**Background**
A toy brand that sells online wants a battery toy for children of six and over: an armoured humanoid robot that walks, plays sounds, lights up and shoots darts. It travels by parcel and is judged within minutes of unpacking, so it must arrive whole and work at once. We plan 200,000 a year.

**Goals**
- The legs visibly stride. It walks at 50 mm/s or more on hard, level floors.
- A child can pose the arms, forearms and head by hand, and they stay put. The head turns at least 40° each way.
- It fires a 2 g soft-tipped dart at least 2 m with the arm raised. Loading takes no more than 10 N.
- A set of cells lasts 5 hours of play.

**Constraints**
- At most 235 mm tall and 200 mm wide with the arms hanging; at most 500 g with cells.
- Supply: 4.5 V from AA cells (up to 14.5 mm across and 50.5 mm long), drawing 1.4 W in use.
- The cells can't be reached without a tool, and the fastener stays with its cover.
- With its feet together it stands on an 8° slope, whatever the arms do.
- A dart carries at most 2,500 J per m² of contact area and is at least 60 mm long. A pencil or stick pushed into the launcher must not be fired.
- No piece comes off under a 70 N pull in any direction.
- Holding the legs while it runs, or turning a limb as far as it will go, does no damage.
- It works after a 1 m drop in its parcel.

**Design reasoning**

## What the brief asks of the machine

Four load cases set the sizes:
- **Walking:** I plan for 370 g with cells. The solids may come nearer 420 g, so loads use 4.1 N.
- **A held leg:** the drive must give way before a tooth does.
- **The 70 N pull:** it is worst sideways at a sole, about 95 mm below the hip.
- **Loading the dart:** a child's finger, 10 N at most.

I draw the robot 210 mm tall, with the hip axis 96 mm and the shoulder axis 161 mm above the floor.

## How it walks

| Choice | Option | Verdict |
|---|---|---|
| Gait | Lift one foot at a time | The feet start 1.5 mm from the middle plane, so the body must lean over each foot. That takes another driven axis. |
| | Driven wheels, still legs | No stride. |
| | **Legs swing in opposition on one-way wheels** | One motor, and both feet stay down. |
| Ankle | Sole fixed to the leg | An 11.8° swing lifts one end of a 50 mm wheelbase by 10 mm. |
| | **Parallel strut, 12 mm ahead of the leg lever** | The sole stays level. |
| Cells | In the legs | The shin is 44 mm tall and the thigh 39 mm; a cell is 50.5 mm long. |
| | **Three upright in the back** | They fit behind the gearbox. At 14.5 × 50.5 mm they take 43.5 of the bay's 44.2 mm and leave 3.8 mm for the springs. |

Cranks with a 4.5 mm throw work in slots 22 mm from the hip: asin(4.5/22) = 11.8° each way. With 72 mm from hip to ankle, a half-turn carries the body 2 × 72 × sin 11.8° = 29.5 mm. The knee is fixed.

## Motor to crank

A 130-size motor turns at 7,500 rpm. Four spur stages (8:24, 10:28, 10:38, 10:36) give 115:1, so the crank turns at 65 rpm. A ratchet wheel may roll back one tooth before it locks: π × 14.4/17 = 2.7 mm on the stretched tyre. The speed is then about (29.5 − 2.7) × 2 × 65/60 = 58 mm/s.

The motor's 0.5 mN m becomes 0.5 × 115 × 0.65 = 37 mN m at the crank. Pushing one foot forward while the other holds takes up to 4.5 × 72 × (1/17.5 + 1/26.5) = 31 mN m per newton of drag, as the legs pass each other. The drive therefore overcomes 1.2 N. I expect about 0.4 N, a tenth of the weight.

Facing downhill on 8°, the robot is drawn off by 4.1 × sin 8° = 0.57 N, and the free wheels let it roll. Before release, the four wheels need a drag of 0.8 N between them. A spring in each wheel's groove could give it; its force, and how it is held while the wheel goes in, have to be worked out. The model doesn't have it yet. A moving foot then takes about 0.4 + 0.8/2 = 0.8 N, which the standing foot must hold with only 4.1/2 = 2 N on it, so grip, speed and current have to be measured with this drag.

For a held leg, the last gear is free on the crankshaft and drives it through six 45° face teeth. The spring gives 4.8 N/mm × 2.5 mm = 12 N. At a mean radius of 3.9 mm and a friction of 0.25, the clutch starts to slip at 12 × 3.9 × 1.25/0.75 = 78 mN m, twice the running torque, and peaks at about 97 as the teeth lift by 0.6 mm. A collar and an E-clip on the shaft contain the spring's force.

Every mesh pairs acetal with nylon. The three compound gears run on 2 mm steel pins in a nylon case.

## Hips under a sideways pull

Two stub axles would each have to be held by a short plastic socket. One 4 mm steel pin runs through both legs instead, in a 22 mm tube of the gear case, so opposite pulls balance within the steel. Each lever has a 12.9 mm hub, with an E-clip outside it.

70 N at the ankle gives 70 × 72/6.28 = 800 MPa in the pin. At the sole it is about 1,050 MPa, more than steel of 35 HRC bears without a permanent bend (about 950 MPa). The pin therefore has to be thicker before release: 5 mm would bring the sole's case to about 540 MPa. That needs larger hubs and tubes, and the model still has 4 mm.

## Joints a child may force

Neck, shoulders and forearms share one joint: a flanged peg that squeezes a 2 mm rubber ring into 1.65 mm. An arm of about 40 g held straight out needs 0.04 × 9.8 × 0.06 = 0.024 N m. I expect the ring to hold about 0.3 N m, which is to be tested. The arms carry no leads and turn all round, so there is no stop to break. The neck carries the lamp's leads and stops at 45°.

## A launcher that latches only its own dart

A latch on the plunger would cock behind any stick. Here a sprung gate catches in a groove in the dart's tail, and the dart holds the plunger back. The muzzle's hole is 5.7 mm, too small for a 7 mm pencil, and a thinner stick has no groove, so it can't be cocked. A stick of about 5 mm can still press the plunger back, though, and springs out when let go. The brief's need is therefore missed. A smaller hole is no cure, since the dart's own 5.2 mm shaft must pass. Before release, the plunger needs a lock that holds it forward until the dart's tail, which runs 19.5 mm ahead of the shoulder, opens it. The lock's shape, its spring and what it adds to the loading force have to be worked out; the model doesn't have it yet.

The spring, at 0.195 N/mm, is pressed 21.7 mm: 4.2 N. Pushing the gate aside with the tail adds about 2.4 N. Over the 20 mm stroke it gives 0.5 × 0.195 × (21.7² − 1.7²) = 46 mJ. Even if only the cup's 29 mm² lip touches, that is 1,580 J/m². A 2 m throw needs about 4.4 m/s, or 20 mJ at 2 g. By its volume the drawn dart weighs only about 1.3 g, so it has to gain 0.7 g.

## Pieces, materials, processes

At 200,000 a year moulds suit nearly every shape. Shells are split in halves that open straight, with 1.5° of draft and 1.8 mm walls (2 mm in the torso). Screws enter from the less visible side.

| Pieces | Material | Process |
|---|---|---|
| Head, body, limb and foot shells, soles, battery door, shields, shoulder inserts, chest disc, fist, muzzle, collar | ABS | injection moulding |
| Visor | PC | injection moulding |
| Gear case and lid, first and third gears, clutch hub, pawls | PA6 | injection moulding |
| Motor pinion, second and output gears, cranks, struts, wheels, plunger, release gate | acetal | injection moulding |
| Leg levers | PA6-GF30 | injection moulding |
| Tyres | natural rubber | compression moulding |
| Dart shaft; cup | PP; TPE | moulding; overmoulding |
| Crankshaft, hip pin | 23MnB4 steel | cold heading, rolled grooves, hardening |
| Cell contacts | brass C260, nickel plated | stamping |
| Springs | spring steel | coiling |
| Board | FR4 | etching and placing |

Bought parts are the cells, motor, speaker, switch, lamp, fuse, plugs and sockets, cable grommet, retaining washer, O-rings, plain pins, E-clips and 34 tapping screws of 2.3 mm.

## Leads

The limbs carry none. Three keyed plugs on the board serve the motor, the lamp and the back. Five of the back's six leads run in a channel beside the left leg lever. Their slack lies on a shelf above it, so the back can be laid 60 mm off. A 0.9 A resettable fuse sits at the plus terminal.

## Building and opening it

1. Fill the gear case, screw on its lid, and press on the cranks.
2. Fit the board, then push the hip and strut pins through.
3. Build each leg on its sole, slide it onto both pins, and set its E-clip through the thigh's window.
4. Lay the walking gear, arms and head in the torso's front half.
5. Plug in the lamp and the back, and close the back with five screws.
6. Fit the cells and door, then load a dart.

For repair, the same five screws open the torso, once the cells are out: two of them lie under the cells. The shields and shoulder inserts are cemented and stay on.

## Check against the brief

| Target | Verdict |
|---|---|
| 50 mm/s | To be tested with the wheels' drag: 58 on paper at 4.5 V, if the standing foot doesn't slip |
| Poses hold; head 40° | Holding to be tested; head met, 45° |
| Dart 2 m; loading 10 N | Throw met on paper: 46 mJ against 20; the dart's 2 g missed, at about 1.3 g; loading not shown yet: about 6.6 N without the plunger's lock, whose share is still to be worked out |
| 1.4 W, 5 hours | To be tested: 0.31 A × 5 h = 1.6 Ah, within a good alkaline AA |
| 235 × 200 mm | Met: 210 × about 180 |
| 500 g | Met on paper: 370 to 420 |
| Cells behind a tool | Met: sunk screw, kept in the door by a washer |
| 8° slope | Missed facing downhill, where the one-way wheels roll freely; tipping to be tested: about 9° estimated with both arms back |
| Dart energy, length | Energy met on paper for a square hit, 1,580 J/m²; length met, 67 mm |
| No pencils or sticks | Missed: none can be cocked, but a stick of about 5 mm springs out when let go |
| 70 N pull | Open: the hip pin may bend and must be thicker; the levers have little in reserve, so their sections at the knee and the thigh's screw are to be worked out, then tested |
| Held legs, forced limbs | Clutch and free-turning arms; to be tested. At the end of a leg's swing the clutch can't slip, so the strength of the crank pin is to be worked out, as is that of the neck's lug at its stop |
| 1 m parcel drop | To be tested |

Two more weak spots: the last gear pair has an estimated contact ratio of only 1.15 with all play taken up, so the tolerance on its centre distance has to be worked out, and the wheels stand just 1.5 mm below the soles, so it won't walk on carpet.

design.py (build123d, millimetres) builds the pieces and their assembly, and ends with product, the parts list, where each made piece names the folder of its shop programs. Its other words: bodies: what moves as one, the first standing still; joins: how the copies of a body hold; joints: a tree, each at 0 in the pose drawn; after: joints that move first; holds_by: the pair that keeps a setting, or hand, or load; stops: copies that meet at the end of a range; loops: pins that close a linkage; couples: gears, screws, belts and cables; followers: pushed along until they touch; rolls: how it runs on the floor; springs: their two ends; cables: drawn only; order: each copy with the way it comes from, and how far; show: about six seconds of the product at work; comes_out: pulls right out; along: threaded on before the wire is fixed; yearly: how many are made in a year; spec: the ratings, loads, sizes and flows of such a product; drives: what moves each axis; tools: tool points with their payload. Part 1 of 3:

FILE: design.py
"""It faces -y; its left is +x."""
import math
from functools import cache

from build123d import *


# ---------------------------------------------------------------- mouldings and fastenings
WALL, TORSO_WALL, RIB = 1.8, 2, 1.4
DRAFT, SHELL_DRAFT, END_DRAFT = 0.6, 1.5, 1.0
PLAY, GLUE, GRIP = 0.2, 0.1, 0.04  # running clearance, room for cement, and the interference on a knurled shaft before knurling; on the diameter
SCREW_D, PILOT_D, CLEAR_D, BOSS_D, WELL_D, WELL_TUBE_D, WELL_FLOOR = 2.3, 1.9, 2.6, 4.8, 5, 7.6, 1.6  # 2.3 mm tapping screws and their bosses
RUN, SNUG, LEAD_IN = 0.1, 0.05, 0.4  # on the diameter: a long hub that runs on a steel pin, and a pin that is pushed into its seat by hand; the chamfer at a mouth
BORE_LAND = 7.5  # the most of a long bore in nylon that one core pin forms without draft
HIP_PIN_D, HIP_PIN_L, PIVOT_D, STRUT_PIN_L, ANKLE_PIN_L, FOOT_PIN_L, PIN_D, PIN_L = 4, 52, 3, 60, 26, 24, 2, 14
CLIP_GROOVE, CLIP_D, CLIP_T = (3.2, 0.65), 7, 0.6  # E-clip DIN 6799 3.2: the diameter and width of its groove, and its own sizes
# Neck, shoulders and forearms share one friction joint: a flanged peg that squeezes a 10 x 2 O-ring against a wall
PEG_D, PEG_BORE, FLANGE_D, FLANGE_T, PEG_WALL, HUB_T = 10, 6, 15, 1.8, 2, 0.4
RING_CORD, RING_ROOM = 2, 1.65

# ---------------------------------------------------------------- axes, and the pose
SHOULDER_Z, CHEST_X = 161, 33
LEG_X, HIP, KNEE, ANKLE = 26, (5, 96), (-1, 65), (5, 24)  # (y, z), with the leg upright
STRUT_AHEAD = 12
CRANK_REACH, CRANK_ANGLE, THROW = 22, 115, 4.5  # crankshaft from the hip; the throw gives the stride
ARM_X, ARM_SPLAY, UPPER_ARM, ELBOW_BEND, ELBOW_REACH, ELBOW_R, ARM_D = 44.5, 28, 29, 56, 13, 19, 18
NECK_RANGE = 45  # the arms carry no leads and turn all round, so that no stop can be forced
ARM_POSE = {1: 5, -1: -13}  # degrees forward: left, right
TWIST_POSE = {1: 30, -1: 35}  # degrees from outward to upward

# ---------------------------------------------------------------- skins: (along, from, to, below, above, n below, n above)
TORSO = ((81, -10, 10, 4, 5, 2.5, 2.5), (82.5, -14, 14, 10, 12, 2.5, 2.6), (87, -19, 19, 15.5, 20, 2.3, 2.8), (92, -23, 23, 18, 23.5, 2.2, 3.2), (100, -26, 26, 20.5, 24.5, 2.2, 3.4),
         (108, -27.5, 27.5, 21.5, 25, 2.4, 3.5), (118, -27, 27, 22.5, 25, 2.6, 3.5), (124, -28.5, 28.5, 25, 25, 2.4, 3.5), (131, -30, 30, 26.5, 25, 2.3, 3.5), (138, -33.5, 33.5, 27, 25, 2.8, 3.5),
         (145, -35, 35, 27, 25, 3.2, 3.5), (153, -35, 35, 26.5, 25, 3.2, 3.5), (160, -35, 35, 24.5, 24.5, 3.2, 3.5), (165, -35, 35, 20.5, 22.5, 3.2, 3.5), (169, -35, 35, 14, 18, 3.2, 3.5),
         (171.5, -34.5, 34.5, 7, 9, 3.2, 3.5), (172.5, -34.5, 34.5, 2, 2, 3.2, 3.5))  # z, x, depth in front and behind
HELMET = ((173.5, -14.5, 14.5, 16, 11, 2.1, 2.2), (178, -16.5, 16.5, 18, 15, 2.1, 2.2), (186, -18, 18, 19.5, 17.5, 2.1, 2.2), (193, -18, 18, 19.5, 18, 2.1, 2.2), (199, -16.5, 16.5, 17.5, 16.5, 2.1, 2.1),
          (204, -13, 13, 12.5, 13, 2, 2), (207, -8, 8, 7, 8, 2, 2), (208, -2.5, 2.5, 2.5, 2.5, 2, 2))
SHOULDER = ((-27, 37, 45, 3, 3, 3, 3), (-26, 33, 47, 13, 11, 3, 3), (-22.5, 30, 50.5, 20, 16, 3, 3), (-15, 29, 56.5, 23.5, 18.5, 3, 3), (-6, 29, 61.5, 23.5, 18.5, 3, 3), (1, 29, 62.5, 22.5, 18, 3, 3),
            (9, 30, 58, 20, 16, 3, 3), (15, 34.5, 53.5, 15, 12.5, 2.8, 2.8), (19, 38.5, 50, 8.5, 8, 2.5, 2.5), (20.5, 42, 47, 2.5, 2.5, 2.5, 2.5))  # z from the shoulder axis, x, depths
THIGH = ((66, -18, 8, 12.5, 12.5, 2.8, 2.8), (69, -19.5, 10, 14, 14, 2.8, 2.8), (80, -19, 12, 13.5, 14.5, 2.8, 3), (92, -16.5, 14, 12, 14.5, 2.8, 3), (99, -14.5, 13, 11, 14, 2.8, 3.2),
         (103, -11, 10, 9, 13, 2.8, 3.4), (105, -5, 5, 4, 9, 2.8, 3.4))  # z, y, widths outward and inward
SHIN = ((20, -15, 24, 17, 16, 2.3, 2.2), (30, -15.5, 26, 20.5, 19, 2.3, 2.2), (39, -14, 26, 20.5, 18.5, 2.3, 2.2), (47, -13.5, 22.5, 18, 16.5, 2.3, 2.2), (55, -15.5, 14, 14.5, 14, 2.3, 2.3),
        (61, -18.5, 9, 14, 14, 2.5, 2.5), (64, -17, 7.5, 13, 13, 2.5, 2.5))
FOOT = ((-36, -3, 3, 1, 2.5, 2.4, 2.4), (-35, -9, 9, 1, 7.5, 2.4, 2.4), (-32, -16, 16, 1, 13.5, 2.4, 2.4), (-25.5, -21.5, 21.5, 1, 19, 2.3, 2.3), (-16, -24, 24, 1, 23, 2.2, 2.2),
        (-5, -24.5, 24.5, 1, 23, 2.2, 2.2), (10, -24, 24, 1, 20.5, 2.2, 2.2), (26, -20, 20, 1, 15, 2.3, 2.3), (34.4, -11.5, 11.5, 1, 8.5, 2.4, 2.4), (36, -4.5, 4.5, 1, 2.5, 2.4, 2.4))  # y, x, height over the sole
INSTEP_Z, INSTEP = 21, ((-16, -6, 6, 1, 5, 2.5, 2.5), (-14.3, -10, 10, 1, 11, 2.5, 2.5), (-11, -13, 13, 1, 16.5, 2.5, 2.5), (-6, -15.3, 15.3, 1, 20.5, 2.5, 2.5), (2, -16.3, 16.3, 1, 21, 2.5, 2.5),
                        (11, -15.5, 15.5, 1, 13, 2.5, 2.5), (16, -9, 9, 1, 4, 2.4, 2.4))  # the hood that the shin slides over
FOREARM = ((0, -13.5, 13.5, 13.5, 13.5, 2.3, 2.3), (3, -16, 16, 16, 16, 2.3, 2.3), (18, -16.5, 16.5, 16.5, 16.5, 2.3, 2.3), (33, -14.5, 14.5, 14.5, 14.5, 2.3, 2.3), (40, -14, 14, 14, 14, 2.3, 2.3),
           (43, -12.3, 12.3, 12.5, 12.5, 2.3, 2.3))  # from the elbow
INSERT = ((-15, -1.2, 1.2, 1, 2.5, 2.6, 2.6), (-13.5, -2.8, 2.8, 1, 4, 2.6, 2.6), (-7, -4.8, 4.8, 1, 6, 2.6, 2.6), (3, -6, 6, 1, 6.5, 2.6, 2.6), (9.5, -6.2, 6.2, 1, 5.5, 2.6, 2.6), (13, -4.7, 4.7, 1, 4, 2.6, 2.6),
          (14.5, -1.5, 1.5, 1, 2.5, 2.6, 2.6))
LAUNCHER = ((0, 14, 13.5), (4, 17.5, 16), (18, 17.5, 16), (22, 16, 15), (38, 15.5, 15), (43, 15, 14.5))  # from the elbow, half width, half height
CREST = ((0, 8, 210), (-7, 7, 208.7), (-13, 5.2, 205.3), (-17.5, 3.6, 201), (-19.8, 2.5, 197.7))  # y, half width, top
CREST_TAIL = ((0, 8, 210, 196.5), (10, 7.8, 209.4, 198.5), (16, 7.6, 208.6, 202.5), (22, 7.3, 207.8, 206))  # y, half width, top, bottom
SHIELD = ((28.8, 0), (23.8, 7.2), (17, 10.4), (14.4, 13), (11, 15), (0, 15.6))  # radius, height
SHIELD_PLATE = (27.8, 26.2, 24, 0.45)  # the raised plate on its skirt: radius, radius and angle of its four notches, height

# ---------------------------------------------------------------- head and torso
EAR_Z, EAR_D, EAR_X = 188.5, 13.5, 20.5
VISOR = ((0, 193.3), (14.7, 193.5), (14.7, 189), (12.3, 184.5), (11.5, 180), (0, 178.3))  # x, z
VISOR_BACK, LAMP_Z, LAMP_D, HELMET_SCREW_Z = 7.5, 186, 5.8, 200
COLLAR_R, COLLAR_BOTTOM, COLLAR_TOP, COLLAR_BACK, DECK_Z = 22.5, 162.3, 173.2, 9.7, 162
DISC_Z, DISC_D, DISC_SEAT, DISC_SPIGOT = 151.5, 13, 26, 10
CROTCH_X, HIP_ARCH = 10.5, (19, 107.6, 15)  # half width, top, corner radius
TORSO_SCREWS = ((19, 156, 7), (-19, 156, 7), (22.5, 110.3, 8), (-22.5, 110.3, 8), (0, 85, 4))  # x, z, y of the joint
# The battery bay takes three IEC R6 (AA) cells
CELL_D, CELL_L, CELL_PITCH, CELL_Y = 14.3, 50.3, 14.5, 19.1
BAY_X, BAY_TOP, BAY_FLOOR, BAY_WALL, BACK_Y = 22.1, 169.7, 11.8, 1.5, 28.2
CONTACT_T, CONTACT_H, BRIDGE_W, TERMINAL_W = 0.5, 13.3, CELL_PITCH + 10, 10
CONTACT_HOOK = 0.7  # how far a hooked rib stands over its contact: less than the shortest pip of an R6 cell
CONTACT_TAB, SOLDER_EYE = (4, 4, 0.4), (2.6, 1.2)  # the tab that is bent over behind the bay's floor: width, reach, bend radius; its eye: reach, diameter
CELL_SPRING = (0.45, 5, 3, 8.2, 4)  # wire, outside, coils, free and fitted length
DOOR_SCREW, DOOR_CUP, DOOR_TAB_X, DOOR_TAB_W = (-14.5, 109.2), 3.6, CELL_PITCH / 2, 5
KEEPER_D, KEEPER_T = 5.5, 0.5  # the washer that keeps the screw in the door
SPEAKER_Z, SPEAKER_D, SPEAKER_Y = 101, 23, 20.5
SWITCH_AT, SWITCH_BODY, SWITCH_TRAVEL = (15.5, 107.5), (4.2, 8.6, 4), 2
FUSE_BODY, FUSE_LEGS = (7.4, 3, 7.6), (5.1, 0.5, 5)  # pitch, wire and length of its legs
LEAD_D, CHANNEL_X, CHANNEL_W, CHANNEL_Y, SHELF_Z = 0.8, 14, 1.1, 4.5, 127  # the back's leads rise in a channel, and their slack lies on a shelf above the leg lever

# ---------------------------------------------------------------- gearbox
SHIFT, BACKLASH = 0.3, 0.1
STAGES = ((8, 24), (10, 28), (10, 38), (10, 36))  # pinion and wheel, from the motor to the crankshaft: 115 to 1
MODULES = (0.5, 0.5, 0.5, 0.6)
STAGE_ANGLES = (-14, 88, 150, 83)  # the way from each wheel to its pinion
CASE_T, CASE_WALL, CHAMBER, GEAR_W = 2, 1.4, 10, 2.8
CASE_EARS, BOARD_POSTS, DOWELS, DOWEL = ((2.5, 146), (-14.2, 105), (6, 105)), ((-15.7, 140.3), (-8.3, 132.3)), ((-16.8, 124.3), (5.8, 141)), (2.2, 4)
BARREL_OD, TUBE_WALL, TUBE_X, KEEL = 11.2, 1.7, 11, (-1.3, 90.5)  # the clutch barrel; the tubes that carry the hip and strut pins
MOTOR_D, MOTOR_FLATS, MOTOR_L, MOTOR_BUSH_D = 20.1, 15.1, 25, 6.15  # the 130 frame
SHAFT_D, SHAFT_L, SHAFT_SHOULDER, SHAFT_COLLAR, SQUARE, SQUARE_KEY = 4, 31, 7.5, (6.4, 1.1), 3.1, 0.8  # its ends are squares with one corner cut off
CRANK_HUB_D, CRANK_PLAY, CRANK_PIN_D, CRANK_WEB = 7, 0.15, 3.6, (13, 15.7)
CLUTCH_X, CLUTCH_R, DOG_R, DOG_H, GEAR_HUB = 3.8, 5.5, (2.8, 5), 0.6, 1.2
CLUTCH_SPRING = (0.7, 6.2, 3, 8, 5.5)
BOARD_X, BOARD_T, BOARD_AT, BOARD_SIZE, BOARD_CORNER, BOARD_HOLE_D = 16.5, 1.2, (-8, 140.5), (22, 23), 1.5, 2.7
# Side-entry sockets, JST PH and Molex PicoBlade: ways, pitch, width, depth, height; the middle of the mouth on the board, and the way it looks
SOCKETS = {"back": (6, 2, 13.9, 7.6, 4.8, (11, -3.8), 0), "lamp": (2, 1.25, 4.25, 5.5, 3.5, (11, 7.5), 0), "motor": (2, 2, 5.9, 7.6, 4.8, (-1.2, 5.8), 90)}
PLUG_GRIP = 2  # how far a plug stands out of its socket
MOTOR_RPM = 7500

# ---------------------------------------------------------------- legs and feet
LEVER_X, LEVER_T, LEVER_W, LEVER_FLANGE, HIP_HUB_X = 16, 3, 8.4, (1.5, 4.5), 24  # a channel, whose flanges are so thick and high; its hip hub ends at this x
LEVER_THIGH_W = 10  # from hip to knee it is wider, and its flanges are thicker by as much
STRUT_T, STRUT_W, STRUT_HUB, TOWER_T = 3, 4.5, 8, 2.4  # the strut lies in the leg's middle plane
THIGH_SCREW, THIGH_POST, SHIN_POST, POST_D = (3, 86), (0, 77), (4, 46), 3
SHIN_SCREWS = ((-8.5, 46.5), (15.5, 46.5))
KNEE_D, KNEE_X, ANKLE_D, ANKLE_X, ANKLE_INSIDE = 14, 17, 23, 23.5, 17.5
SOLE_BOTTOM, SOLE_TOP, SOLE_SCREW = 1.5, 8, (13.5, -14)
WHEEL_Y, WHEEL_D, DRUM_D, WHEEL_W, RATCHET = (-24, 26), 14, 10, 9.6, (17, 5.6, 4.7, 3)  # teeth, tip and root radius, width
TYRE_W, TYRE_STRETCH, PAWL_T = 6, 0.6, 2.6
PAWL_REACH, PAWL_ANGLE, PAWL_TIP, CHEEK_X, CHEEK_T = 10.2, 60, 100, 5, 1.8  # pivot and tip, in degrees from +y about the axle
PAWL_TURN = dict(zip(WHEEL_Y, (0, 60)))  # the heel is low, so the rear pawl hangs ahead of its wheel
PAWL_LIFT, PAWL_LOBE = 20, (4.75, 141, 1.5)  # degrees to its stop; reach, angle and radius of the corner that meets it

# ---------------------------------------------------------------- arms
SHIELD_AT, SHIELD_TILT, SHIELD_POST_D = (59, 12.5), 37, 9
INSERT_AT, INSERT_LEAN, INSERT_SLOPE, INSERT_PEGS = (42, 19, -1.5), 6, 9, (-8, 7)  # x, depth of its seat, z; degrees
ARM_PIN, ARM_SCREW, SHOULDER_SCREW = 5, 17, (47, 12)  # along the upper arm; x, z
FOREARM_SCREWS, LAUNCHER_SCREWS = ((13, 3), (31, 3)), ((27.5, 9.8), (27.5, -9.8))  # from the elbow and across
WRIST = ((0, 9), (4, 8.8), (6.6, 6.4), (7, 0), (6.6, -6.4), (4, -8.8), (0, -9))
MUZZLE_D, MUZZLE_FACE, BARREL_D, BARREL_BORE = 24, 51, 11.6, 9
GATE_X, GATE_T, GATE_W, GATE_TRAVEL, TRIGGER_D, TRIGGER_TOP = 16.5, 2, 10, 1.5, 4, 23
STROKE, PLUNGER_L, DART_D, DART_TAIL_D, DART_NECK_D, CUP_D, CUP_BACK, CUP_L = 20, 7, 5.2, 4, 2.4, 16, 65, 12
CUP_STEM_D, CUP_LIP = 6.2, 0.8
GATE_RAMP, GATE_KEY = 1.2, (2, 8, 11, 2)  # the lead-in for the dart's tail; the lug that keeps it facing the muzzle: width, from, to, height
LAUNCH_SPRING, GATE_SPRING = (0.45, 6.4, 10, 30.5), (0.3, 3.8, 7, 12, 7.5)
SPRING_POCKET = (LAUNCH_SPRING[1] + 0.3, 0.8)  # it centres the launch spring's rear end: diameter, depth

# ---------------------------------------------------------------- modelling tools

ADD, CUT, KEEP = Mode.ADD, Mode.SUBTRACT, Mode.INTERSECT
SIDES = (1, -1)


def sin(degrees):
    return math.sin(math.radians(degrees))


def cos(degrees):
    return math.cos(math.radians(degrees))


def tan(degrees):
    return math.tan(math.radians(degrees))


def polar(centre, radius, degrees):
    return centre[0] + radius * cos(degrees), centre[1] + radius * sin(degrees)


def crowned(radius, height, rise):
    """The arc of a spherical cap, from its edge to the axis."""
    half = math.atan(rise / radius)
    return [(radius, height), (radius / 2 / math.cos(half), height + rise - radius / 2 / math.cos(half) * math.tan(half / 2), "arc"), (0, height + rise)]


def mirrored(points):
    """A whole outline from its half on the +u side."""
    return [*points, *((-p[0], *p[1:]) for p in reversed(points) if p[0])]


def faired(rows, fine=16):
    """Many rows on curves that pass through the given ones and never overshoot them."""
    steps = [math.hypot(b[0] - a[0], max(abs(v - u) for u, v in zip(a[1:4], b[1:4]))) for a, b in zip(rows, rows[1:])]
    rates = [[(v - u) / h for u, v in zip(a, b)] for a, b, h in zip(rows, rows[1:], steps)]
    slopes = [rates[0], *([2 * p * q / (p + q) if p * q > 0 else 0 for p, q in zip(a, b)] for a, b in zip(rates, rates[1:])), rates[-1]]
    return [[(1 + 2 * t) * (1 - t) ** 2 * a + t * (1 - t) ** 2 * h * p + t * t * (3 - 2 * t) * b + t * t * (t - 1) * h * q for a, b, p, q in zip(rows[k], rows[k + 1], slopes[k], slopes[k + 1])]
            for k, h in enumerate(steps) for t in (i / fine for i in range(fine))] + [list(rows[-1])]


def between(rows, value, column=0):
    """The row at which that column has the value."""
    a, b = next(((a, b) for a, b in zip(rows, rows[1:]) if value <= b[column]), rows[-2:])
    t = min(max((value - a[column]) / (b[column] - a[column]), 0), 1)
    return [u + t * (v - u) for u, v in zip(a, b)]


def inset(rows, wall, shut):
    """The rows of the surface that lies one wall inside (outside, if negative). An end that isn't shut runs on, so that it stays open."""
    first, last = (rows[0][0] + (wall if shut[0] else -1), rows[-1][0] - (wall if shut[1] else -1))
    out, pick = [], min if wall > 0 else max
    for k in range(161):
        x = first + (last - first) * (1 - cos(k * 180 / 160)) / 2
        ball = [(between(rows, x + wall * cos(a)), wall * sin(a)) for a in range(0, 181, 10)]
        y0, y1, high = (way * pick(way * r[i] - gap for r, gap in ball) for i, way in ((1, -1), (2, 1), (3, 1)))
        out.append([x, y0, y1, max(high, 0.4), between(rows, x)[4]])
    return out


def section(x, y0, y1, high, n, side, past, tilt):
    """Half of a superellipse across X (n: 2 an ellipse, 5 nearly square), leaning in from the parting by the draft."""
    y, half, high = (y0 + y1) / 2, (y1 - y0) / 2, high + past
    lean, points = tan(SHELL_DRAFT) * high, []
    for k in range(17):
        c, s = cos(k * 180 / 16), abs(sin(k * 180 / 16))
        r = (abs(c) ** n + s ** n) ** (-1 / n)
        points.append(Vector(x + tilt * (high * s * r - past), y + (half - lean * s * r) * c * r, side * (high * s * r - past)))
    ways = [Vector(way * tilt * high, -lean, way * side * high) * (math.pi / 16) for way in (1, -1)]
    return Wire([Edge.make_spline(points, ways, parameters=list(range(17)), scale=False), Edge.make_line(points[-1], points[0])])


@cache
def skin(table, side, wall=0.0, shut=(True, True), count=22):
    """Half of a sculpted body along X, on one side of z = 0, through rows (x, y0, y1, below, above, n below, n above).
    With a wall: the room inside it, which reaches past the parting. With a negative wall: the level of a raised panel."""
    rows = faired([(*r[:3], r[3 + (side > 0)], r[5 + (side > 0)]) for r in table])
    rows = inset(rows, wall, shut) if wall else rows
    run = 0
    for a, b in zip([rows[0], *rows], rows):
        run += math.hypot(b[0] - a[0], max(abs(v - u) for u, v in zip(a[1:4], b[1:4])))
        b.append(run)
    picked = [between(rows, run * k / (count - 1), 5) for k in range(count)]
    middle, reach = (rows[0][0] + rows[-1][0]) / 2, (rows[-1][0] - rows[0][0]) / 2
    return Solid.make_loft([section(*r[:5], side, 0.3 * (wall > 0), tan(END_DRAFT) * (middle - r[0]) / reach) for r in picked])


def outline(points):
    """A face through points (u, v); (u, v, r) rounds that corner, and (u, v, "arc") is a point on an arc between its neighbours."""
    with BuildSketch() as face:
        with BuildLine():
            for a, b, c in zip(points, [*points[1:], points[0]], [*points[2:], *points[:2]]):
                if b[2:] == ("arc",):
                    ThreePointArc(a[:2], b[:2], c[:2])
                elif a[2:] != ("arc",):
                    Line(a[:2], b[:2])
        make_face()
        for u, v, *round_ in points:
            if round_ and round_[0] != "arc":
                fillet(face.vertices().sort_by_distance((u, v, 0))[0], round_[0])
    flat = face.face()
    return flat if flat.normal_at().Z > 0 else -flat


def prism(plane, points, start, end, draft=DRAFT):
    """An outline (or a face), drawn at the height start over the plane and extruded to end; it narrows on the way by the draft."""
    face = points if isinstance(points, Face) else outline(points)
    face = plane.offset(start) * (face if end > start else -face)
    way = plane.z_dir * (end - start)
    if not draft:
        return Solid.extrude(face, way)
    top = face.outer_wire().offset_2d(-way.length * tan(draft), kind=Kind.INTERSECTION)
    return Solid.make_loft([face.outer_wire(), Pos(way) * top], ruled=True)


def rect(u0, u1, v0, v1, r=0):
    return [(u, v, r) if r else (u, v) for u, v in ((u0, v0), (u1, v0), (u1, v1), (u0, v1))]


def rod(plane, at, d, start, end, draft=0.0):
    """A round boss or core pin along the plane's normal, d across at start, narrowing toward end by the draft."""
    base = Plane(plane.from_local_coords((*at, start)), x_dir=plane.x_dir, z_dir=plane.z_dir * (1 if end > start else -1))
    length = abs(end - start)
    return Solid.make_cone(d / 2, d / 2 - length * tan(draft), length, base) if draft else Solid.make_cylinder(d / 2, length, base)


def turned(plane, profile, degrees=360):
    """A profile of (radius, height) revolved about the plane's normal, starting from its x direction."""
    return plane * Solid.revolve(Plane.XZ * outline(profile), degrees, Axis.Z)


def bore(plane, at, d, start, end, leads=(1, 1), land=0.0):
    """A straight hole along the plane's normal, with a lead-in at its start, its end or both. With a land, it is straight so far each side of its middle and drafted beyond."""
    length, r = abs(end - start), d / 2
    first, last = (LEAD_IN * lead for lead in leads)
    mouth = r + (length / 2 - land - LEAD_IN) * tan(SHELL_DRAFT) * bool(land)
    waist = [(r, length / 2 + s * land) for s in (-1, 1) if land]
    profile = [(0, 0), (r + first, 0), *([(mouth, first)] if first else []), *waist, *([(mouth, length - last)] if last else []), (r + last, length), (0, length)]
    return turned(joint(plane, at, start, 1 if end > start else -1), profile)


def within(shape, *tools):
    """What the tools have in common with the shape."""
    return [solid for tool in tools if (common := shape & tool) for solid in common.solids()]


def hollow(room, *inside, beyond=None):
    """Shells the part being built, and leaves its bosses and ribs standing. Beyond that plane they stand out of the shell."""
    add(room.cut(*inside) if inside else room, mode=CUT)
    if beyond and (proud := within(prism(beyond, rect(-300, 300, -300, 300), 0, 60, 0), *inside)):
        add(proud)


def engrave(floor, *tools):
    """Sinks the tools' outlines into the part being built, down to the surface of floor."""
    add([solid for tool in tools for solid in (tool - floor).solids()], mode=CUT)


def pierced(shell, openings):
    with BuildPart() as part:
        add(shell)
        add(list(openings), mode=CUT)
    return part.part


def other_hand(piece):
    with BuildPart() as part:
        add(piece)
        mirror(about=Plane.YZ, mode=Mode.REPLACE)
    return part.part


def pad(plane, points, start, end, edge):
    """A drafted block whose top edge is rounded."""
    block = prism(plane, points, start, end, 1)
    return block.fillet(edge, block.faces().sort_by(Axis(plane.origin, plane.z_dir))[-1 if end > start else 0].edges())


def linked(points, radius):
    """A flat bar with round ends and bends along the points."""
    with BuildSketch() as bar:
        with BuildLine():
            FilletPolyline(*points, radius=6) if len(points) > 2 else Line(*points)
            offset(amount=radius)
        make_face()
    return bar.face() if bar.face().normal_at().Z > 0 else -bar.face()


def wrapped(circles):
    """The outline of a band drawn tight round circles (centre, radius), given anticlockwise."""
    ways = [math.degrees(math.atan2(b[1] - a[1], b[0] - a[0]) - math.acos((r - q) / math.dist(a, b))) for (a, r), (b, q) in zip(circles, [*circles[1:], circles[0]])]
    points = []
    for (centre, r), first, last in zip(circles, [ways[-1], *ways], ways):
        points += [polar(centre, r, first), (*polar(centre, r, first + (last - first) % 360 / 2), "arc"), polar(centre, r, last)]
    return points


# A screwed joint is a plane on the tip of its boss that looks toward the screw's head.
O = (0, 0)


def joint(plane, at, height, way=1):
    return Plane(plane.from_local_coords((*at, height)), x_dir=plane.x_dir, z_dir=plane.z_dir * way)


def boss(at, length=40):
    return rod(at, O, BOSS_D, 0, -length, -DRAFT)


def pilot(at, depth=8):
    return rod(at, O, PILOT_D, 1, -depth, DRAFT)


def well(at, length=30, socket=1):
    return rod(at, O, WELL_TUBE_D, -socket, length, -DRAFT)


def well_bores(at, socket=1, length=30):
    """The room for the screw's head, and the socket that centres the other half's boss."""
    return [rod(at, O, WELL_D, WELL_FLOOR, length, -DRAFT), *([bore(at, O, BOSS_D + PLAY, 0, -socket, (0, 1))] if socket else [])]


def screw_hole(at):
    return rod(at, O, CLEAR_D, -0.5, WELL_FLOOR + 0.5)


def half_peg(plane, hub):
    """Half of a friction joint's peg, on the plane's +y side: it stands on z = 0, and its hub reaches back by hub."""
    neck, rim, lean = PEG_WALL + RING_ROOM, FLANGE_D / 2, 0.1  # the faces are coned for draft
    return turned(plane, [(0, -hub), (rim, -hub), (rim, -lean), (PEG_D / 2, 0), (PEG_D / 2, neck), (rim, neck + lean), (rim, PEG_END - 0.5), (rim - 0.4, PEG_END - lean), (0, PEG_END + 1.5 * lean)], 180)


def peg_seat(plane):
    """The hole for that peg, in a wall that parts along the plane's x. A chamfer and a ramp from the parting lead the wall onto the ring."""
    r, ramp, past = PEG_D / 2 + PLAY, 0.55, PEG_WALL + 0.25
    hole = turned(plane, [(0, -2), (r, -2), (r, PEG_WALL - ramp), (r + ramp + 0.2, past), (0, past)])
    return hole.fuse(plane * prism(SIDE, [(-3, past), (0, PEG_WALL - ramp - 0.05), (3, past)], -FLANGE_D / 2, FLANGE_D / 2, 0))


# ---------------------------------------------------------------- places that follow from the sizes
FRONT = Plane.XZ  # (x, z); heights run forward
SIDE = Plane.YZ  # (y, z); heights run to the robot's left
UPRIGHT = Plane((0, 0, 0), x_dir=(0, 0, 1), z_dir=(0, 1, 0))  # a skin along z that parts front from back
SIDEWAYS = Plane((0, 0, 0), x_dir=(0, 0, 1), z_dir=(-1, 0, 0))  # a skin along z that parts outer from inner
PEG_END = PEG_WALL + RING_ROOM + FLANGE_T
SWING = math.degrees(math.atan(THROW / CRANK_REACH))
FULL_SWING = math.degrees(math.asin(THROW / CRANK_REACH))
LEG_L = HIP[1] - ANKLE[1]
ANKLE_Z = HIP[1] - LEG_L * cos(SWING)
CRANK = polar(HIP, CRANK_REACH, CRANK_ANGLE)
STRUT_TOP = (HIP[0] - STRUT_AHEAD, HIP[1])
SHAFTS = [CRANK]  # motor, three compound gears, crankshaft
for (pinion, wheel), module, angle in reversed(list(zip(STAGES, MODULES, STAGE_ANGLES))):
    SHAFTS.insert(0, polar(SHAFTS[0], module * (pinion + wheel) / 2, angle))
CHAMBER_R = [module * (wheel + 2) / 2 + 0.5 for (_, wheel), module in zip(STAGES, MODULES)]  # the room round each wheel
TUBES = ((HIP, HIP_PIN_D), (STRUT_TOP, PIVOT_D))
RATIO = math.prod(wheel / pinion for pinion, wheel in STAGES)
BAY_BOTTOM = BAY_TOP - CELL_L - CELL_SPRING[4] - 2 * CONTACT_T
TORSO_JOINTS = [joint(FRONT, (x, z), -y, -1) for x, z, y in TORSO_SCREWS]
DOOR_JOINT = joint(FRONT, DOOR_SCREW, DOOR_CUP - BACK_Y, -1)
HELMET_JOINT = joint(FRONT, (0, HELMET_SCREW_Z), 0, -1)
CASE_JOINTS = [joint(SIDE, at, CHAMBER) for at in CASE_EARS]
BOARD_JOINTS = [joint(SIDE, at, BOARD_X) for at in BOARD_POSTS]
THIGH_JOINT, KNEE_JOINT = (joint(SIDE, at, LEVER_X - LEG_X, -1) for at in (THIGH_SCREW, KNEE))
SHIN_JOINTS = [joint(SIDE, at, -1, -1) for at in SHIN_SCREWS]
SOLE_JOINTS = [joint(Plane.XY, (s * SOLE_SCREW[0], SOLE_SCREW[1]), SOLE_TOP + 1.5, -1) for s in SIDES]
SHOULDER_JOINTS = [joint(FRONT, polar((ARM_X, 0), ARM_PIN, ARM_SPLAY - 90), -ARM_D / 2 - 1.2, -1), joint(FRONT, SHOULDER_SCREW, 0, -1)]
ARM_JOINT = joint(Plane.XY, (ARM_SCREW, 0), -2, -1)
FOREARM_JOINTS, LAUNCHER_JOINTS = ([joint(Plane.XY, at, -3, -1) for at in places] for places in (FOREARM_SCREWS, LAUNCHER_SCREWS))
SHIELD_PLANE = Plane((SHIELD_AT[0], 0, SHIELD_AT[1]), x_dir=(sin(SHIELD_TILT), 0, -cos(SHIELD_TILT)), z_dir=(cos(SHIELD_TILT), 0, sin(SHIELD_TILT)))
INSERT_PLANE = Plane((INSERT_AT[0], -INSERT_AT[1], INSERT_AT[2]), x_dir=(sin(INSERT_LEAN), 0, cos(INSERT_LEAN)), z_dir=(0, -1, 0))
INSERT_SEAT = Plane.XY.rotated((0, INSERT_SLOPE, 0))
ALONG = Plane.YZ  # across a forearm; heights run from the elbow to the hand
GUIDE_FRONT = GATE_X + GATE_T / 2 + PLAY + 1.7
SPRING_SEAT = GUIDE_FRONT - SPRING_POCKET[1]
PLUNGER_FRONT = MUZZLE_FACE - WALL - STROKE  # cocked
GATE_ROOF = LAUNCHER[1][2] - WALL
GATE_SILL = DART_NECK_D / 2 + 0.1
GATE_WINDOW = [(-2.5, 4.3), (-2.5, 2.5 - GATE_SILL), (0, -GATE_SILL, "arc"), (2.5, 2.5 - GATE_SILL), (2.5, 4.3)]


# ---------------------------------------------------------------- head

def crest(side, wall=0.0):
    """The ridge over the helmet: it rises from the brow and ends in a tail. With a wall: the room in it."""
    rows = [(*r, CREST_TAIL[0][3]) for r in CREST] if side < 0 else CREST_TAIL
    faces = []
    for y, half, top, bottom in rows[:-1] if wall else rows:
        y, top, bottom = y - side * (0.3 if y == 0 else 1.5) * bool(wall), top - wall, bottom + abs(y) * tan(2) + wall * 0.5
        corner = min(1.5, (top - bottom) / 3)
        faces.append(FRONT.offset(-y) * outline(mirrored([(half - wall + (top - bottom) * 0.3, bottom), (half - wall, top, corner)])))
    return Solid.make_loft([face.outer_wire() for face in faces], ruled=side > 0)


def visor_outline(grow=0.0):
    _, *edge, bottom = [(x + grow * (x > 0), z + (grow if z > 190 else -grow if z < 181 else 0)) for x, z in VISOR]
    return [*edge, (*bottom, "arc"), *((-x, z) for x, z in reversed(edge))]


NECK = Plane((0, 0, DECK_Z), x_dir=(1, 0, 0), z_dir=(0, 0, -1))


@cache
def helmet_shell(side):
    """Front (-1) or back (1) of the helmet, with half of each ear disc and of the neck."""
    ears = [Plane((0, 0, EAR_Z), x_dir=(0, 0, -s * side), z_dir=(s, 0, 0)) for s in SIDES]
    r = EAR_D / 2
    ear_room = [(0, 2.6 - EAR_X), (1, 2.6 - EAR_X), (r - 1, 3 - EAR_X), (r - 1, EAR_X - 3), (1, EAR_X - 2.6), (0, EAR_X - 2.6)]
    with BuildPart() as part:
        add(UPRIGHT * skin(HELMET, side))
        if side < 0:  # jaw guard, and the rims that sweep up in front of the ears
            jaw = [(0, 174.3), (22, 174.3), (22, 197), (16.3, 197), (17, 187), (14, 180.8), (11.5, 179.3), (0, 177.8)]
            add(within(UPRIGHT * skin(HELMET, side, -0.8), prism(FRONT, mirrored(jaw), 0, 25)))
        add(crest(side))
        if side < 0:  # the tongue on the crest
            add(within(Pos(0, -0.8, 0) * crest(side), prism(FRONT, mirrored([(1.6, 202), (4.6, 208.2)]), 4, 25)))
        add([turned(ear, [(0, 13), (r + 1.8, 13), (r + 1, EAR_X - 2), (r, EAR_X - 1.6), (r - 0.6, EAR_X - 0.9), (r - 1.9, EAR_X - 0.75), (r - 2.3, EAR_X - 0.2), (0, EAR_X)], 180) for ear in ears])
        add(half_peg(NECK.rotated((0, 0, 90 + 90 * side)), HELMET[0][0] + 1 - DECK_Z))
        room = (UPRIGHT * skin(HELMET, side, WALL)).fuse(crest(side, WALL + 0.1), turned(SIDE.shift_origin((0, 0, EAR_Z)), ear_room),
                                                         turned(Plane.XY, [(0, DECK_Z + 1.6), (5.5, DECK_Z + 2.2), (5.5, HELMET[1][0]), (0, HELMET[1][0])]))
        if side < 0:
            hollow(room, boss(HELMET_JOINT))
            add(pilot(HELMET_JOINT, 12), mode=CUT)
        else:
            visor_stops = [prism(FRONT, rect(*sorted((s * 10.5, s * 16)), LAMP_Z, LAMP_Z + 1.2), 0, -25, -DRAFT) for s in SIDES]
            hollow(room, well(HELMET_JOINT), rod(FRONT, (0, LAMP_Z), LAMP_D + 2.4, 0, -25, -DRAFT), *visor_stops, beyond=FRONT)
            add(well_bores(HELMET_JOINT), mode=CUT)
            # lamp holder, slit for the leads; the lug stops the neck
            add([rod(FRONT, (0, LAMP_Z), LAMP_D + 0.15, 1, -2, DRAFT), rod(FRONT, (0, LAMP_Z), LAMP_D - 1.2, -1, -14, DRAFT)], mode=CUT)
            add(prism(FRONT, rect(-1.8, 1.8, LAMP_Z - 5, LAMP_Z), 1, -10), mode=CUT)
            add(prism(FRONT, rect(-2.05, 2.05, DECK_Z - PEG_END, DECK_Z - PEG_END + FLANGE_T - 0.15), -5.5, -10))
    return part.part


def helmet_openings(side):
    neck = rod(Plane.XY, O, PEG_BORE, DECK_Z - PEG_END - 0.5, DECK_Z + 3)
    return [neck, prism(FRONT, visor_outline(), 2, 24)] if side < 0 else [neck, screw_hole(HELMET_JOINT)]


@cache
def make_helmet_front():
    return pierced(helmet_shell(-1), helmet_openings(-1))


@cache
def make_helmet_back():
    return pierced(helmet_shell(1), helmet_openings(1))


@cache
def make_visor():
    """Smoked lens; its flange lies behind the window, and the helmet's back holds it there by two tabs."""
    with BuildPart() as part:
        add(within(UPRIGHT * skin(HELMET, -1, 0.4), prism(FRONT, visor_outline(-PLAY), VISOR_BACK, 24)))
        add(within(UPRIGHT * skin(HELMET, -1, WALL + 0.4), prism(FRONT, mirrored([(10, VISOR[0][1] + 2), (12.6, VISOR[0][1] - 1), (12.6, 186), (9, VISOR[-1][1] - 1)]), 2, 24)))
        tabs = [prism(FRONT, rect(*sorted((s * 11, s * 12.3)), LAMP_Z - 1.5, LAMP_Z + 3), 0.1, 20, -DRAFT) for s in SIDES]
        add(UPRIGHT * skin(HELMET, -1, WALL + 1.8), mode=CUT)
        add(within(UPRIGHT * skin(HELMET, -1, WALL + 1.1), *tabs))
    return part.part


def collar_body(wall, bottom):
    """A drum whose rim is bevelled widely in front; it ends at the battery bay."""
    cone = turned(Plane((0, 4.5, COLLAR_TOP - wall)), [(0, 0), (22 - wall * 0.6, 0, 2.5), (29 - wall * 0.6, -12.5), (0, -12.5)])
    back = Plane((0, COLLAR_BACK - wall, DECK_Z), z_dir=(0, -cos(DRAFT), -sin(DRAFT)))
    return (cone & rod(Plane.XY, O, 2 * (COLLAR_R - wall), bottom, COLLAR_TOP + 1, DRAFT)).split(back)


@cache
def collar_shell():
    with BuildPart() as part:
        add(collar_body(0, COLLAR_BOTTOM))
        hollow(collar_body(WALL, DECK_Z - 1), rod(Plane.XY, O, FLANGE_D + 3.4, DECK_Z, COLLAR_TOP, -DRAFT))
    return part.part


def collar_openings():
    """The neck's bore; a keyway lets its lug through, and a notch the minus terminal."""
    return [rod(Plane.XY, O, FLANGE_D + 0.9, DECK_Z, COLLAR_TOP + 1, DRAFT), prism(Plane.XY, rect(-2.5, 2.5, 5, 12), DECK_Z, COLLAR_TOP + 1),
            prism(Plane.XY, rect(CELL_PITCH - 2.5, CELL_PITCH + 2.5, 6, 12), DECK_Z, BAY_TOP + 0.7)]


@cache
def make_collar():
    return pierced(collar_shell(), collar_openings())


# ---------------------------------------------------------------- torso

def arched(top, bottom, half=40):
    """A band across the belly between two arches, each (height in the middle, height at the flanks)."""
    def arch(middle, flank):
        return [(half, flank), (26, flank), (0, middle, "arc"), (-26, flank), (-half, flank)]
    return [*arch(*top), *reversed(arch(*bottom))]


def flanks(half):
    """What lies outside the flat faces that the shoulders turn on."""
    return [prism(Plane.XY, [(s * half, 0), (s * (half - 40 * tan(DRAFT)), 40), (s * 50, 40), (s * 50, -40), (s * (half - 40 * tan(DRAFT)), -40)], 125, 180, 0) for s in SIDES]


def backpack(wall):
    points = [(BAY_X + 1.7 - wall, BAY_TOP + 1.8 - wall, 2), (BAY_X + 1.7 - wall, BAY_BOTTOM - 1.7 + wall), (20 - wall, BAY_BOTTOM - 1.7 + wall), (20 - wall, 101 + wall / 2, 2), (9 - wall / 2, 93 + wall, 2)]
    return prism(FRONT, mirrored(points), wall - BACK_Y, -COLLAR_BACK - 1 - wall if wall else -2, -DRAFT)


def rib(points, side, start=0.0):
    """A rib that stands from the wall of that half to start, measured from the parting."""
    return prism(FRONT, points, -side * start, -side * 32, -DRAFT)


def torso_ribs(side):
    """The neck's deck, the shelf that keeps the leads off the left lever, and the crotch's side walls."""
    return [rib(rect(-12, 12, DECK_Z - PEG_WALL + 0.15, DECK_Z - 0.1), side), rib(rect(CHANNEL_X + CHANNEL_W, 32, SHELF_Z, SHELF_Z + 1.2), side),
            *(rib(rect(*sorted((s * (CROTCH_X - RIB), s * (CROTCH_X + 1))), 78, 102 if side < 0 else 93.1), side) for s in SIDES)]


def motor_outline(grow):
    (y, z), r, flat = SHAFTS[0], MOTOR_D / 2 + grow, MOTOR_FLATS / 2 + grow
    edge = math.sqrt(r * r - flat * flat)
    return [(y + edge, z - flat), (y + r, z, "arc"), (y + edge, z + flat), (y - edge, z + flat), (y - r, z, "arc"), (y - edge, z - flat)]


@cache
def torso_front_shell():
    def level(height):
        return UPRIGHT * skin(TORSO, -1, -height, count=28)
    chest = [(40, 134.5), (27, 134.5), (0, 143, "arc"), (-27, 134.5), (-40, 134.5), (-40, 169), (-28, 169), (-22, 161), (0, 156.5, "arc"), (22, 161), (28, 169), (40, 169)]
    belt = [(40, 113.5), (40, 105), (25, 105), (13, 100), (7, 95.5)]
    panels = [[(s * 8.5, 148.5), (s * 17, 146.3, "arc"), (s * 27, 141), (s * 27, 161.5), (s * 17, 155.8, "arc"), (s * 8.5, 153.8)] for s in SIDES]
    badge = mirrored([(11, 112.8), (13.5, 110.5), (8.5, 107), (5.3, 100.5)])
    neck_ring = [(-26, 170.5), (-19, 163), (0, 159.3, "arc"), (19, 163), (26, 170.5), (24.5, 170.5), (18, 164.3), (0, 160.7, "arc"), (-18, 164.3), (-24.5, 170.5)]
    motor_y, motor_z = SHAFTS[0]
    with BuildPart() as part:
        add(level(0))
        engrave(level(-0.6), *(prism(FRONT, band, -1, 35, -DRAFT) for band in (arched((131, 123), (126, 118.5)), arched((138.5, 130.5), (137.3, 129.3)))),
                prism(FRONT, [(17, 115.5), (0, 122, "arc"), (-17, 115.5)], 5, 35, -DRAFT))
        add(within(level(1), prism(FRONT, chest, 0, 35), prism(FRONT, mirrored(belt), 0, 35), prism(FRONT, rect(-5.5, 5.5, 83, 97), 5, 35), prism(FRONT, neck_ring, 5, 35, 0)))
        add(within(level(1.8), *(prism(FRONT, points, 10, 35) for points in (*panels, badge))))
        add(flanks(CHEST_X), mode=CUT)
        # the body's weight rests on the gear case by the motor's cradle and a second rib, both hung from the deck
        cradle = rib(rect(-10, -10 + RIB, motor_z - 12, DECK_Z - 1), -1, 6) - prism(SIDE, motor_outline(WALL + SNUG), -12, -6, 0)
        saddle = rib(rect(CHAMBER - 3, CHAMBER - 3 + RIB, SHAFTS[1][1] + CHAMBER_R[0] + CASE_WALL, DECK_Z - 1), -1, 9)
        motor_stop = rib(rect(-CASE_T - MOTOR_L - 0.3 - RIB, -CASE_T - MOTOR_L - 0.3, motor_z - 3, motor_z + 3), -1, 6 - motor_y)
        hollow(level(-TORSO_WALL).cut(*flanks(CHEST_X - PEG_WALL)), *torso_ribs(-1), *map(boss, TORSO_JOINTS), cradle, saddle, motor_stop,
               rod(FRONT, (0, DISC_Z), DISC_D + 2.6, DISC_SEAT - 3, 35, -DRAFT), beyond=FRONT.reverse())
        add([rod(FRONT, (0, DISC_Z), DISC_D + PLAY, DISC_SEAT, 35), *(pilot(at, depth) for at, depth in zip(TORSO_JOINTS, (18, 18, 14, 14, 10)))], mode=CUT)
    return part.part

@cache
def torso_back_shell():
    """Battery bay."""
    def level(height):
        return UPRIGHT * skin(TORSO, 1, -height, count=28)
    bay = rect(-BAY_X, BAY_X, BAY_BOTTOM, BAY_TOP)
    tub = prism(FRONT, rect(-BAY_X - BAY_WALL, BAY_X + BAY_WALL, BAY_BOTTOM - BAY_WALL, BAY_TOP + BAY_WALL), BAY_WALL - BAY_FLOOR, -32, -DRAFT)
    (sx, sz), (sw, sl, sh) = SWITCH_AT, SWITCH_BODY
    lug_reach = 10 * sin(NECK_RANGE) + 2 * cos(NECK_RANGE) + 0.1
    neck_stops = [rib(rect(*sorted((s * lug_reach, s * (lug_reach + 2.2))), DECK_Z - PEG_END, DECK_Z - 1), 1) for s in SIDES]
    motor_rest = rib(rect(-10, -10 + RIB, SHAFTS[0][1] - 4, SHAFTS[0][1] + 4), 1, SHAFTS[0][0] + MOTOR_D / 2 + WALL + SNUG)
    barrel_rest = rib(rect(-6, -6 + RIB, CRANK[1] - 2, CRANK[1] + 3), 1, CRANK[0] + BARREL_OD / 2 + SNUG)
    channel = [rib(rect(*sorted((CHANNEL_X + s * CHANNEL_W / 2, CHANNEL_X + s * 1.5 * CHANNEL_W)), BAY_BOTTOM - 1, SHELF_Z + 2), 1, CHANNEL_Y) for s in SIDES]
    with BuildPart() as part:
        add(level(0))
        engrave(level(-0.6), prism(FRONT, rect(-40, 40, 118.5, 123), 1, -35, -DRAFT))
        add(within(level(1), prism(FRONT, rect(-40, 40, 105, 113.5), 0, -35)))
        add(backpack(0))
        add(flanks(CHEST_X), mode=CUT)
        room = level(-TORSO_WALL).fuse(backpack(TORSO_WALL)).cut(*flanks(CHEST_X - PEG_WALL))
        hollow(room, tub, *torso_ribs(1), *map(well, TORSO_JOINTS), *neck_stops, motor_rest, barrel_rest, *channel, rod(DOOR_JOINT, O, BOSS_D, -8.5, 3, -DRAFT),
               rib(rect(DOOR_SCREW[0] - 5.2, DOOR_SCREW[0] + 5.2, DOOR_SCREW[1] - 5.2, BAY_BOTTOM, 1), 1, BACK_Y - DOOR_CUP - WALL),
               rod(FRONT, (0, SPEAKER_Z), SPEAKER_D + 2.6, 2 - SPEAKER_Y, -32, -2) - rod(FRONT, (0, SPEAKER_Z), SPEAKER_D - 2.5, -SPEAKER_Y + 3, -33, 2),
               rib(rect(sx - sw / 2 - 1.2, sx + sw / 2 + 1.2, sz - sl / 2 - 1.2, sz + sl / 2 + 1.2), 1, BACK_Y - TORSO_WALL - 2.6))
        add(prism(FRONT, bay, -BAY_FLOOR, -32, -DRAFT), mode=CUT)
        add([guide for contact in CONTACTS for guide in contact_guides(*contact)])
        add([tool for at in TORSO_JOINTS for tool in well_bores(at, 4)], mode=CUT)
        add([prism(DOOR_JOINT, door_ear(PLAY + 0.1), DOOR_CUP - WALL, 5, 0), rod(DOOR_JOINT, O, WELL_TUBE_D + 2 * PLAY, 0, 5, -DRAFT), rod(DOOR_JOINT, O, KEEPER_D + PLAY, -KEEPER_T, 1), pilot(DOOR_JOINT, 7.2)], mode=CUT)
        add([rod(FRONT, (0, SPEAKER_Z), SPEAKER_D + PLAY, -SPEAKER_Y, 3 - SPEAKER_Y, -2),
             prism(FRONT, rect(sx - (sw + PLAY) / 2, sx + (sw + PLAY) / 2, sz - (sl + PLAY) / 2, sz + (sl + PLAY) / 2), TORSO_WALL + sh - BACK_Y, TORSO_WALL - BACK_Y, 0)], mode=CUT)
    return part.part


def door_ear(grow):
    """On the door's screw joint, whose v runs down."""
    r, top = WELL_TUBE_D / 2 + grow, DOOR_SCREW[1] - BAY_BOTTOM - 1
    return [(-r, top), (r, top), (r, 0), (0, r, "arc"), (-r, 0)]


# Top bridge, minus terminal, plus terminal, bottom bridge: x, the end of the bay, width
CONTACTS = ((-CELL_PITCH / 2, 1, BRIDGE_W), (CELL_PITCH, 1, TERMINAL_W), (-CELL_PITCH, -1, TERMINAL_W), (CELL_PITCH / 2, -1, BRIDGE_W))


def contact_at(x, end, _=None):
    """A contact's face toward the cells is z = 0, and it stands on the bay's floor, y = 0."""
    return Pos(x, BAY_FLOOR, (BAY_TOP if end > 0 else BAY_BOTTOM) - end * CONTACT_T) * Rot(0, 90 - 90 * end, 0)


def contact_guides(x, end, width):
    """The two hooked ribs that a contact's edges slide under."""
    edge = width / 2 + PLAY / 2
    hook = [(edge + 1.2, 1), (edge + 1.2, -CONTACT_HOOK), (edge - 1, -CONTACT_HOOK), (edge - 1, -SNUG), (edge, -SNUG), (edge, 1)]
    return [contact_at(x, end) * prism(FRONT, [(s * u, v) for u, v in hook], 0.1, -6.5) for s in SIDES]


def contact_slot(x, end, _):
    """The tab's way through the floor, and its bed behind it."""
    (width, reach, radius), half = CONTACT_TAB, (CONTACT_TAB[0] + PLAY) / 2
    slot = prism(FRONT, rect(-half, half, -radius, CONTACT_T), -0.2, BAY_WALL + 0.5, 0)
    return contact_at(x, end) * slot.fuse(prism(FRONT, rect(-half, half, -reach - PLAY, CONTACT_T), BAY_WALL, BAY_WALL + 1, 0))


def tab_windows():
    return [prism(Plane.XY, rect(s * DOOR_TAB_X - DOOR_TAB_W / 2 - PLAY, s * DOOR_TAB_X + DOOR_TAB_W / 2 + PLAY, BACK_Y - 3.4, BACK_Y - 1.3), BAY_TOP, BAY_TOP + 4, 0) for s in SIDES]


def torso_openings(side):
    half, top, corner = HIP_ARCH
    arch = [(half + 1, 70), (half, top - 0.4, corner), (0, top), (-half, top - 0.4, corner), (-half - 1, 70)]
    hips = [prism(SIDE, arch, 0, s * 40, 0) & prism(Plane.XY, [(s * CROTCH_X, 0), (s * (CROTCH_X + 30 * tan(DRAFT)), 30), (s * 40, 30), (s * 40, -30), (s * (CROTCH_X + 30 * tan(DRAFT)), -30)], 70, 110, 0) for s in SIDES]
    collar = rod(Plane.XY, O, 2 * COLLAR_R + 2 * PLAY, DECK_Z + 0.2, 180) & prism(Plane.XY, rect(-30, 30, -30, COLLAR_BACK + PLAY), DECK_Z, 181, 0)
    shoulders = [Plane((s * CHEST_X, 0, SHOULDER_Z), x_dir=(0, 0, 1), z_dir=(-s, 0, 0)) for s in SIDES]
    (y, z), d = TUBES[side < 0]  # the crotch walls seat the gear case's tubes: the strut's in front, the hip's behind
    r = d / 2 + TUBE_WALL
    tubes = prism(SIDE, [(-side, z - r - 0.1), (-side, z + r + 0.1), (y, z + r), (y + side * r, z, "arc"), (y, z - r)], -12, 12, 0)
    tools = [*hips, collar, *map(peg_seat, (NECK, *shoulders)), tubes]
    if side < 0:
        return [*tools, rod(FRONT, (0, DISC_Z), DISC_SPIGOT, DISC_SEAT - 4, DISC_SEAT + 1)]
    grille = [(0, SPEAKER_Z + 2), *(polar((0, SPEAKER_Z + 2), r, 360 * k / count) for r, count in ((3.2, 6), (6.2, 12)) for k in range(count))]
    knob = prism(FRONT, rect(SWITCH_AT[0] - 1.2, SWITCH_AT[0] + 1.2, SWITCH_AT[1] - 1.2 - SWITCH_TRAVEL / 2, SWITCH_AT[1] + 1.2 + SWITCH_TRAVEL / 2), 3 - BACK_Y, -BACK_Y - 1, 0)
    return [*tools, *map(screw_hole, TORSO_JOINTS), *(rod(FRONT, at, 1.9, -SPEAKER_Y - 3, -BACK_Y - 1, 2) for at in grille), *(contact_slot(*contact) for contact in CONTACTS), knob]


@cache
def make_torso_front():
    return pierced(torso_front_shell(), torso_openings(-1))


@cache
def make_torso_back():
    return pierced(torso_back_shell(), [*torso_openings(1), *tab_windows()])


@cache
def make_chest_disc():
    r, spigot = DISC_D / 2, (DISC_SPIGOT - GLUE) / 2
    with BuildPart() as part:
        add(turned(Plane.XY, [*reversed(crowned(r - 0.1, 2.2, 3.3)), (r, 0), (spigot, 0), (spigot, -2.6), (spigot - 0.4, -3), (spigot - 1.4, -3), (spigot - 1.5, 2), (0, 3.4)]))
        add([pad(Plane.XY, rect(-2.2, 2.2, *sorted((s * 3.7, s * 6)), 0.8), 2.3, 4.6, 0.5) for s in SIDES])  # a lug above and below
    return part.part


@cache
def door_shell():
    """Two tabs hook under the bay's top rim, and a sunk screw holds the ear."""
    with BuildPart() as part:
        with BuildSketch(FRONT.offset(WALL - BACK_Y)):
            add(outline(rect(-BAY_X, BAY_X, BAY_BOTTOM, BAY_TOP - 0.3, 1)))
        extrude(amount=-WALL)
        add([prism(DOOR_JOINT, door_ear(0), DOOR_CUP - WALL, DOOR_CUP, 0), rod(DOOR_JOINT, O, WELL_TUBE_D - 0.2, DOOR_CUP - WALL, 0, DRAFT)])
        add([prism(FRONT, rect(s * DOOR_TAB_X - DOOR_TAB_W / 2, s * DOOR_TAB_X + DOOR_TAB_W / 2, BAY_TOP - 3, BAY_TOP + 1.6), 1.4 - BACK_Y, 2.6 - BACK_Y, 0) for s in SIDES])
        # ribs between the cells keep them in their places
        add([prism(FRONT, rect(s * CELL_PITCH / 2 - 0.6, s * CELL_PITCH / 2 + 0.6, BAY_BOTTOM + 6, BAY_TOP - 6), WALL - BACK_Y, WALL + 2.5 - BACK_Y) for s in SIDES])
        add(well_bores(DOOR_JOINT, 0), mode=CUT)
        add([prism(FRONT, rect(-6, 6, z, z + 1.2), 0.4 - BACK_Y, -BACK_Y - 1, 0) for z in (119, 122, 125)], mode=CUT)  # finger grip
    return part.part


@cache
def make_battery_door():
    return pierced(door_shell(), [screw_hole(DOOR_JOINT)])


def contact_outline(width, tab):
    """A plate that stands on the bay's floor (v = 0), and so much of the tab that passes through it."""
    half = CONTACT_TAB[0] / 2
    return mirrored([(half, -tab), (half, 0), (width / 2, 0, 0.5), (width / 2, CONTACT_H, 1.5)])


def contact(width, eye):
    """As set: its tab is bent over behind the floor, so that a cell can't drag it out."""
    tab_w, reach, radius = CONTACT_TAB
    centre, outer = (radius - BAY_WALL, -radius), radius + CONTACT_T
    bend = [polar(centre, outer, 90), (*polar(centre, outer, 135), "arc"), polar(centre, outer, 180), (-BAY_WALL - CONTACT_T, -reach), (-BAY_WALL, -reach),
            polar(centre, radius, 180), (*polar(centre, radius, 135), "arc"), polar(centre, radius, 90)]
    with BuildPart() as part:
        extrude(outline(contact_outline(width, BAY_WALL - radius)), CONTACT_T)
        add(prism(SIDE, bend, -tab_w / 2, tab_w / 2, 0))
        if eye:
            add(rod(FRONT, (0, -SOLDER_EYE[0]), SOLDER_EYE[1], 1, 3), mode=CUT)
    return part.part


@cache
def make_bridge_contact():
    return contact(BRIDGE_W, False)


@cache
def make_terminal_contact():
    return contact(TERMINAL_W, True)


def coil(wire, outside, length):
    with BuildPart() as part:
        with BuildSketch():
            Circle(outside / 2)
            Circle(outside / 2 - wire, mode=CUT)
        extrude(amount=length)
    return part.part


@cache
def make_cell_spring():
    return coil(*CELL_SPRING[:2], CELL_SPRING[4])


# ---------------------------------------------------------------- gearbox

PINION, WHEEL = 0, 1


def teeth(stage, member):
    """The involute pinion or wheel of a stage, of 20 degrees, with a tooth on +x. The motor's pinion is topped, so that its teeth keep a land."""
    count, module, shift = STAGES[stage][member], MODULES[stage], SHIFT if member == PINION else -SHIFT
    pitch = module * count / 2
    base, tip, root = pitch * cos(20), pitch + module * ((1 if count >= 10 else 0.9) + shift), pitch - module * (1.25 - shift)

    def half_angle(r):
        roll = math.acos(base / max(r, base))
        return math.degrees((module * (math.pi / 2 + 2 * shift * tan(20)) - BACKLASH / 2) / (2 * pitch) + tan(20) - math.radians(20) - math.tan(roll) + roll)
    low = max(base, root)
    flank = [*([(root,)] if root < base else []), (low,), ((low + tip) / 2, "arc"), (tip,)]
    return outline([(*polar(O, r, 360 * k / count + way * half_angle(r)), *kind) for k in range(count) for way in (-1, 1) for r, *kind in flank[::-way]])


GEAR_GAP = (CHAMBER - 3 * GEAR_W) / 4
PLANES = [GEAR_GAP + k * (GEAR_W + GEAR_GAP) for k in range(3)]  # the three planes that wheels turn in


def compound_gear(stage, pinion_span):
    """The wheel of a stage with the pinion of the next; the hub is drafted both ways from where they meet."""
    wheel_at = PLANES[stage]
    waist = wheel_at + GEAR_W * (pinion_span[0] > wheel_at)
    with BuildPart() as part:
        add([rod(Plane.XY, O, 3.8, waist, end, DRAFT) for end in (PLAY, CHAMBER - PLAY)])
        extrude(Pos(0, 0, wheel_at) * teeth(stage, WHEEL), GEAR_W)
        extrude(Pos(0, 0, pinion_span[0]) * teeth(stage + 1, PINION), pinion_span[1] - pinion_span[0])
        add(rod(Plane.XY, O, PIN_D + RUN, 0, CHAMBER), mode=CUT)
    return part.part


@cache
def make_first_gear():
    return compound_gear(0, (PLANES[0] + GEAR_W, PLANES[2] - PLAY))


@cache
def make_second_gear():
    return compound_gear(1, (PLANES[1] + GEAR_W, CHAMBER - PLAY))


@cache
def make_third_gear():
    return compound_gear(2, (PLAY, PLANES[2]))


@cache
def make_motor_pinion():
    with BuildPart() as part:
        extrude(teeth(0, PINION), GEAR_W + 0.4)
        add(rod(Plane.XY, O, 5.2, GEAR_W + 0.4, GEAR_W + 3))  # a thick hub, so that it doesn't split
        Cylinder((2 - GRIP) / 2, 20, mode=CUT)
    return part.part


def dogs(grow):
    """Six V-shaped face teeth below z = 0: they ride over each other when a leg is held."""
    height = DOG_H + grow
    return [prism(SIDE, [(-height, 0), (0, -height), (height, 0)], DOG_R[0] - 2 * grow, DOG_R[1] + 2 * grow, 0).rotate(Axis.Z, 60 * k) for k in range(6)]
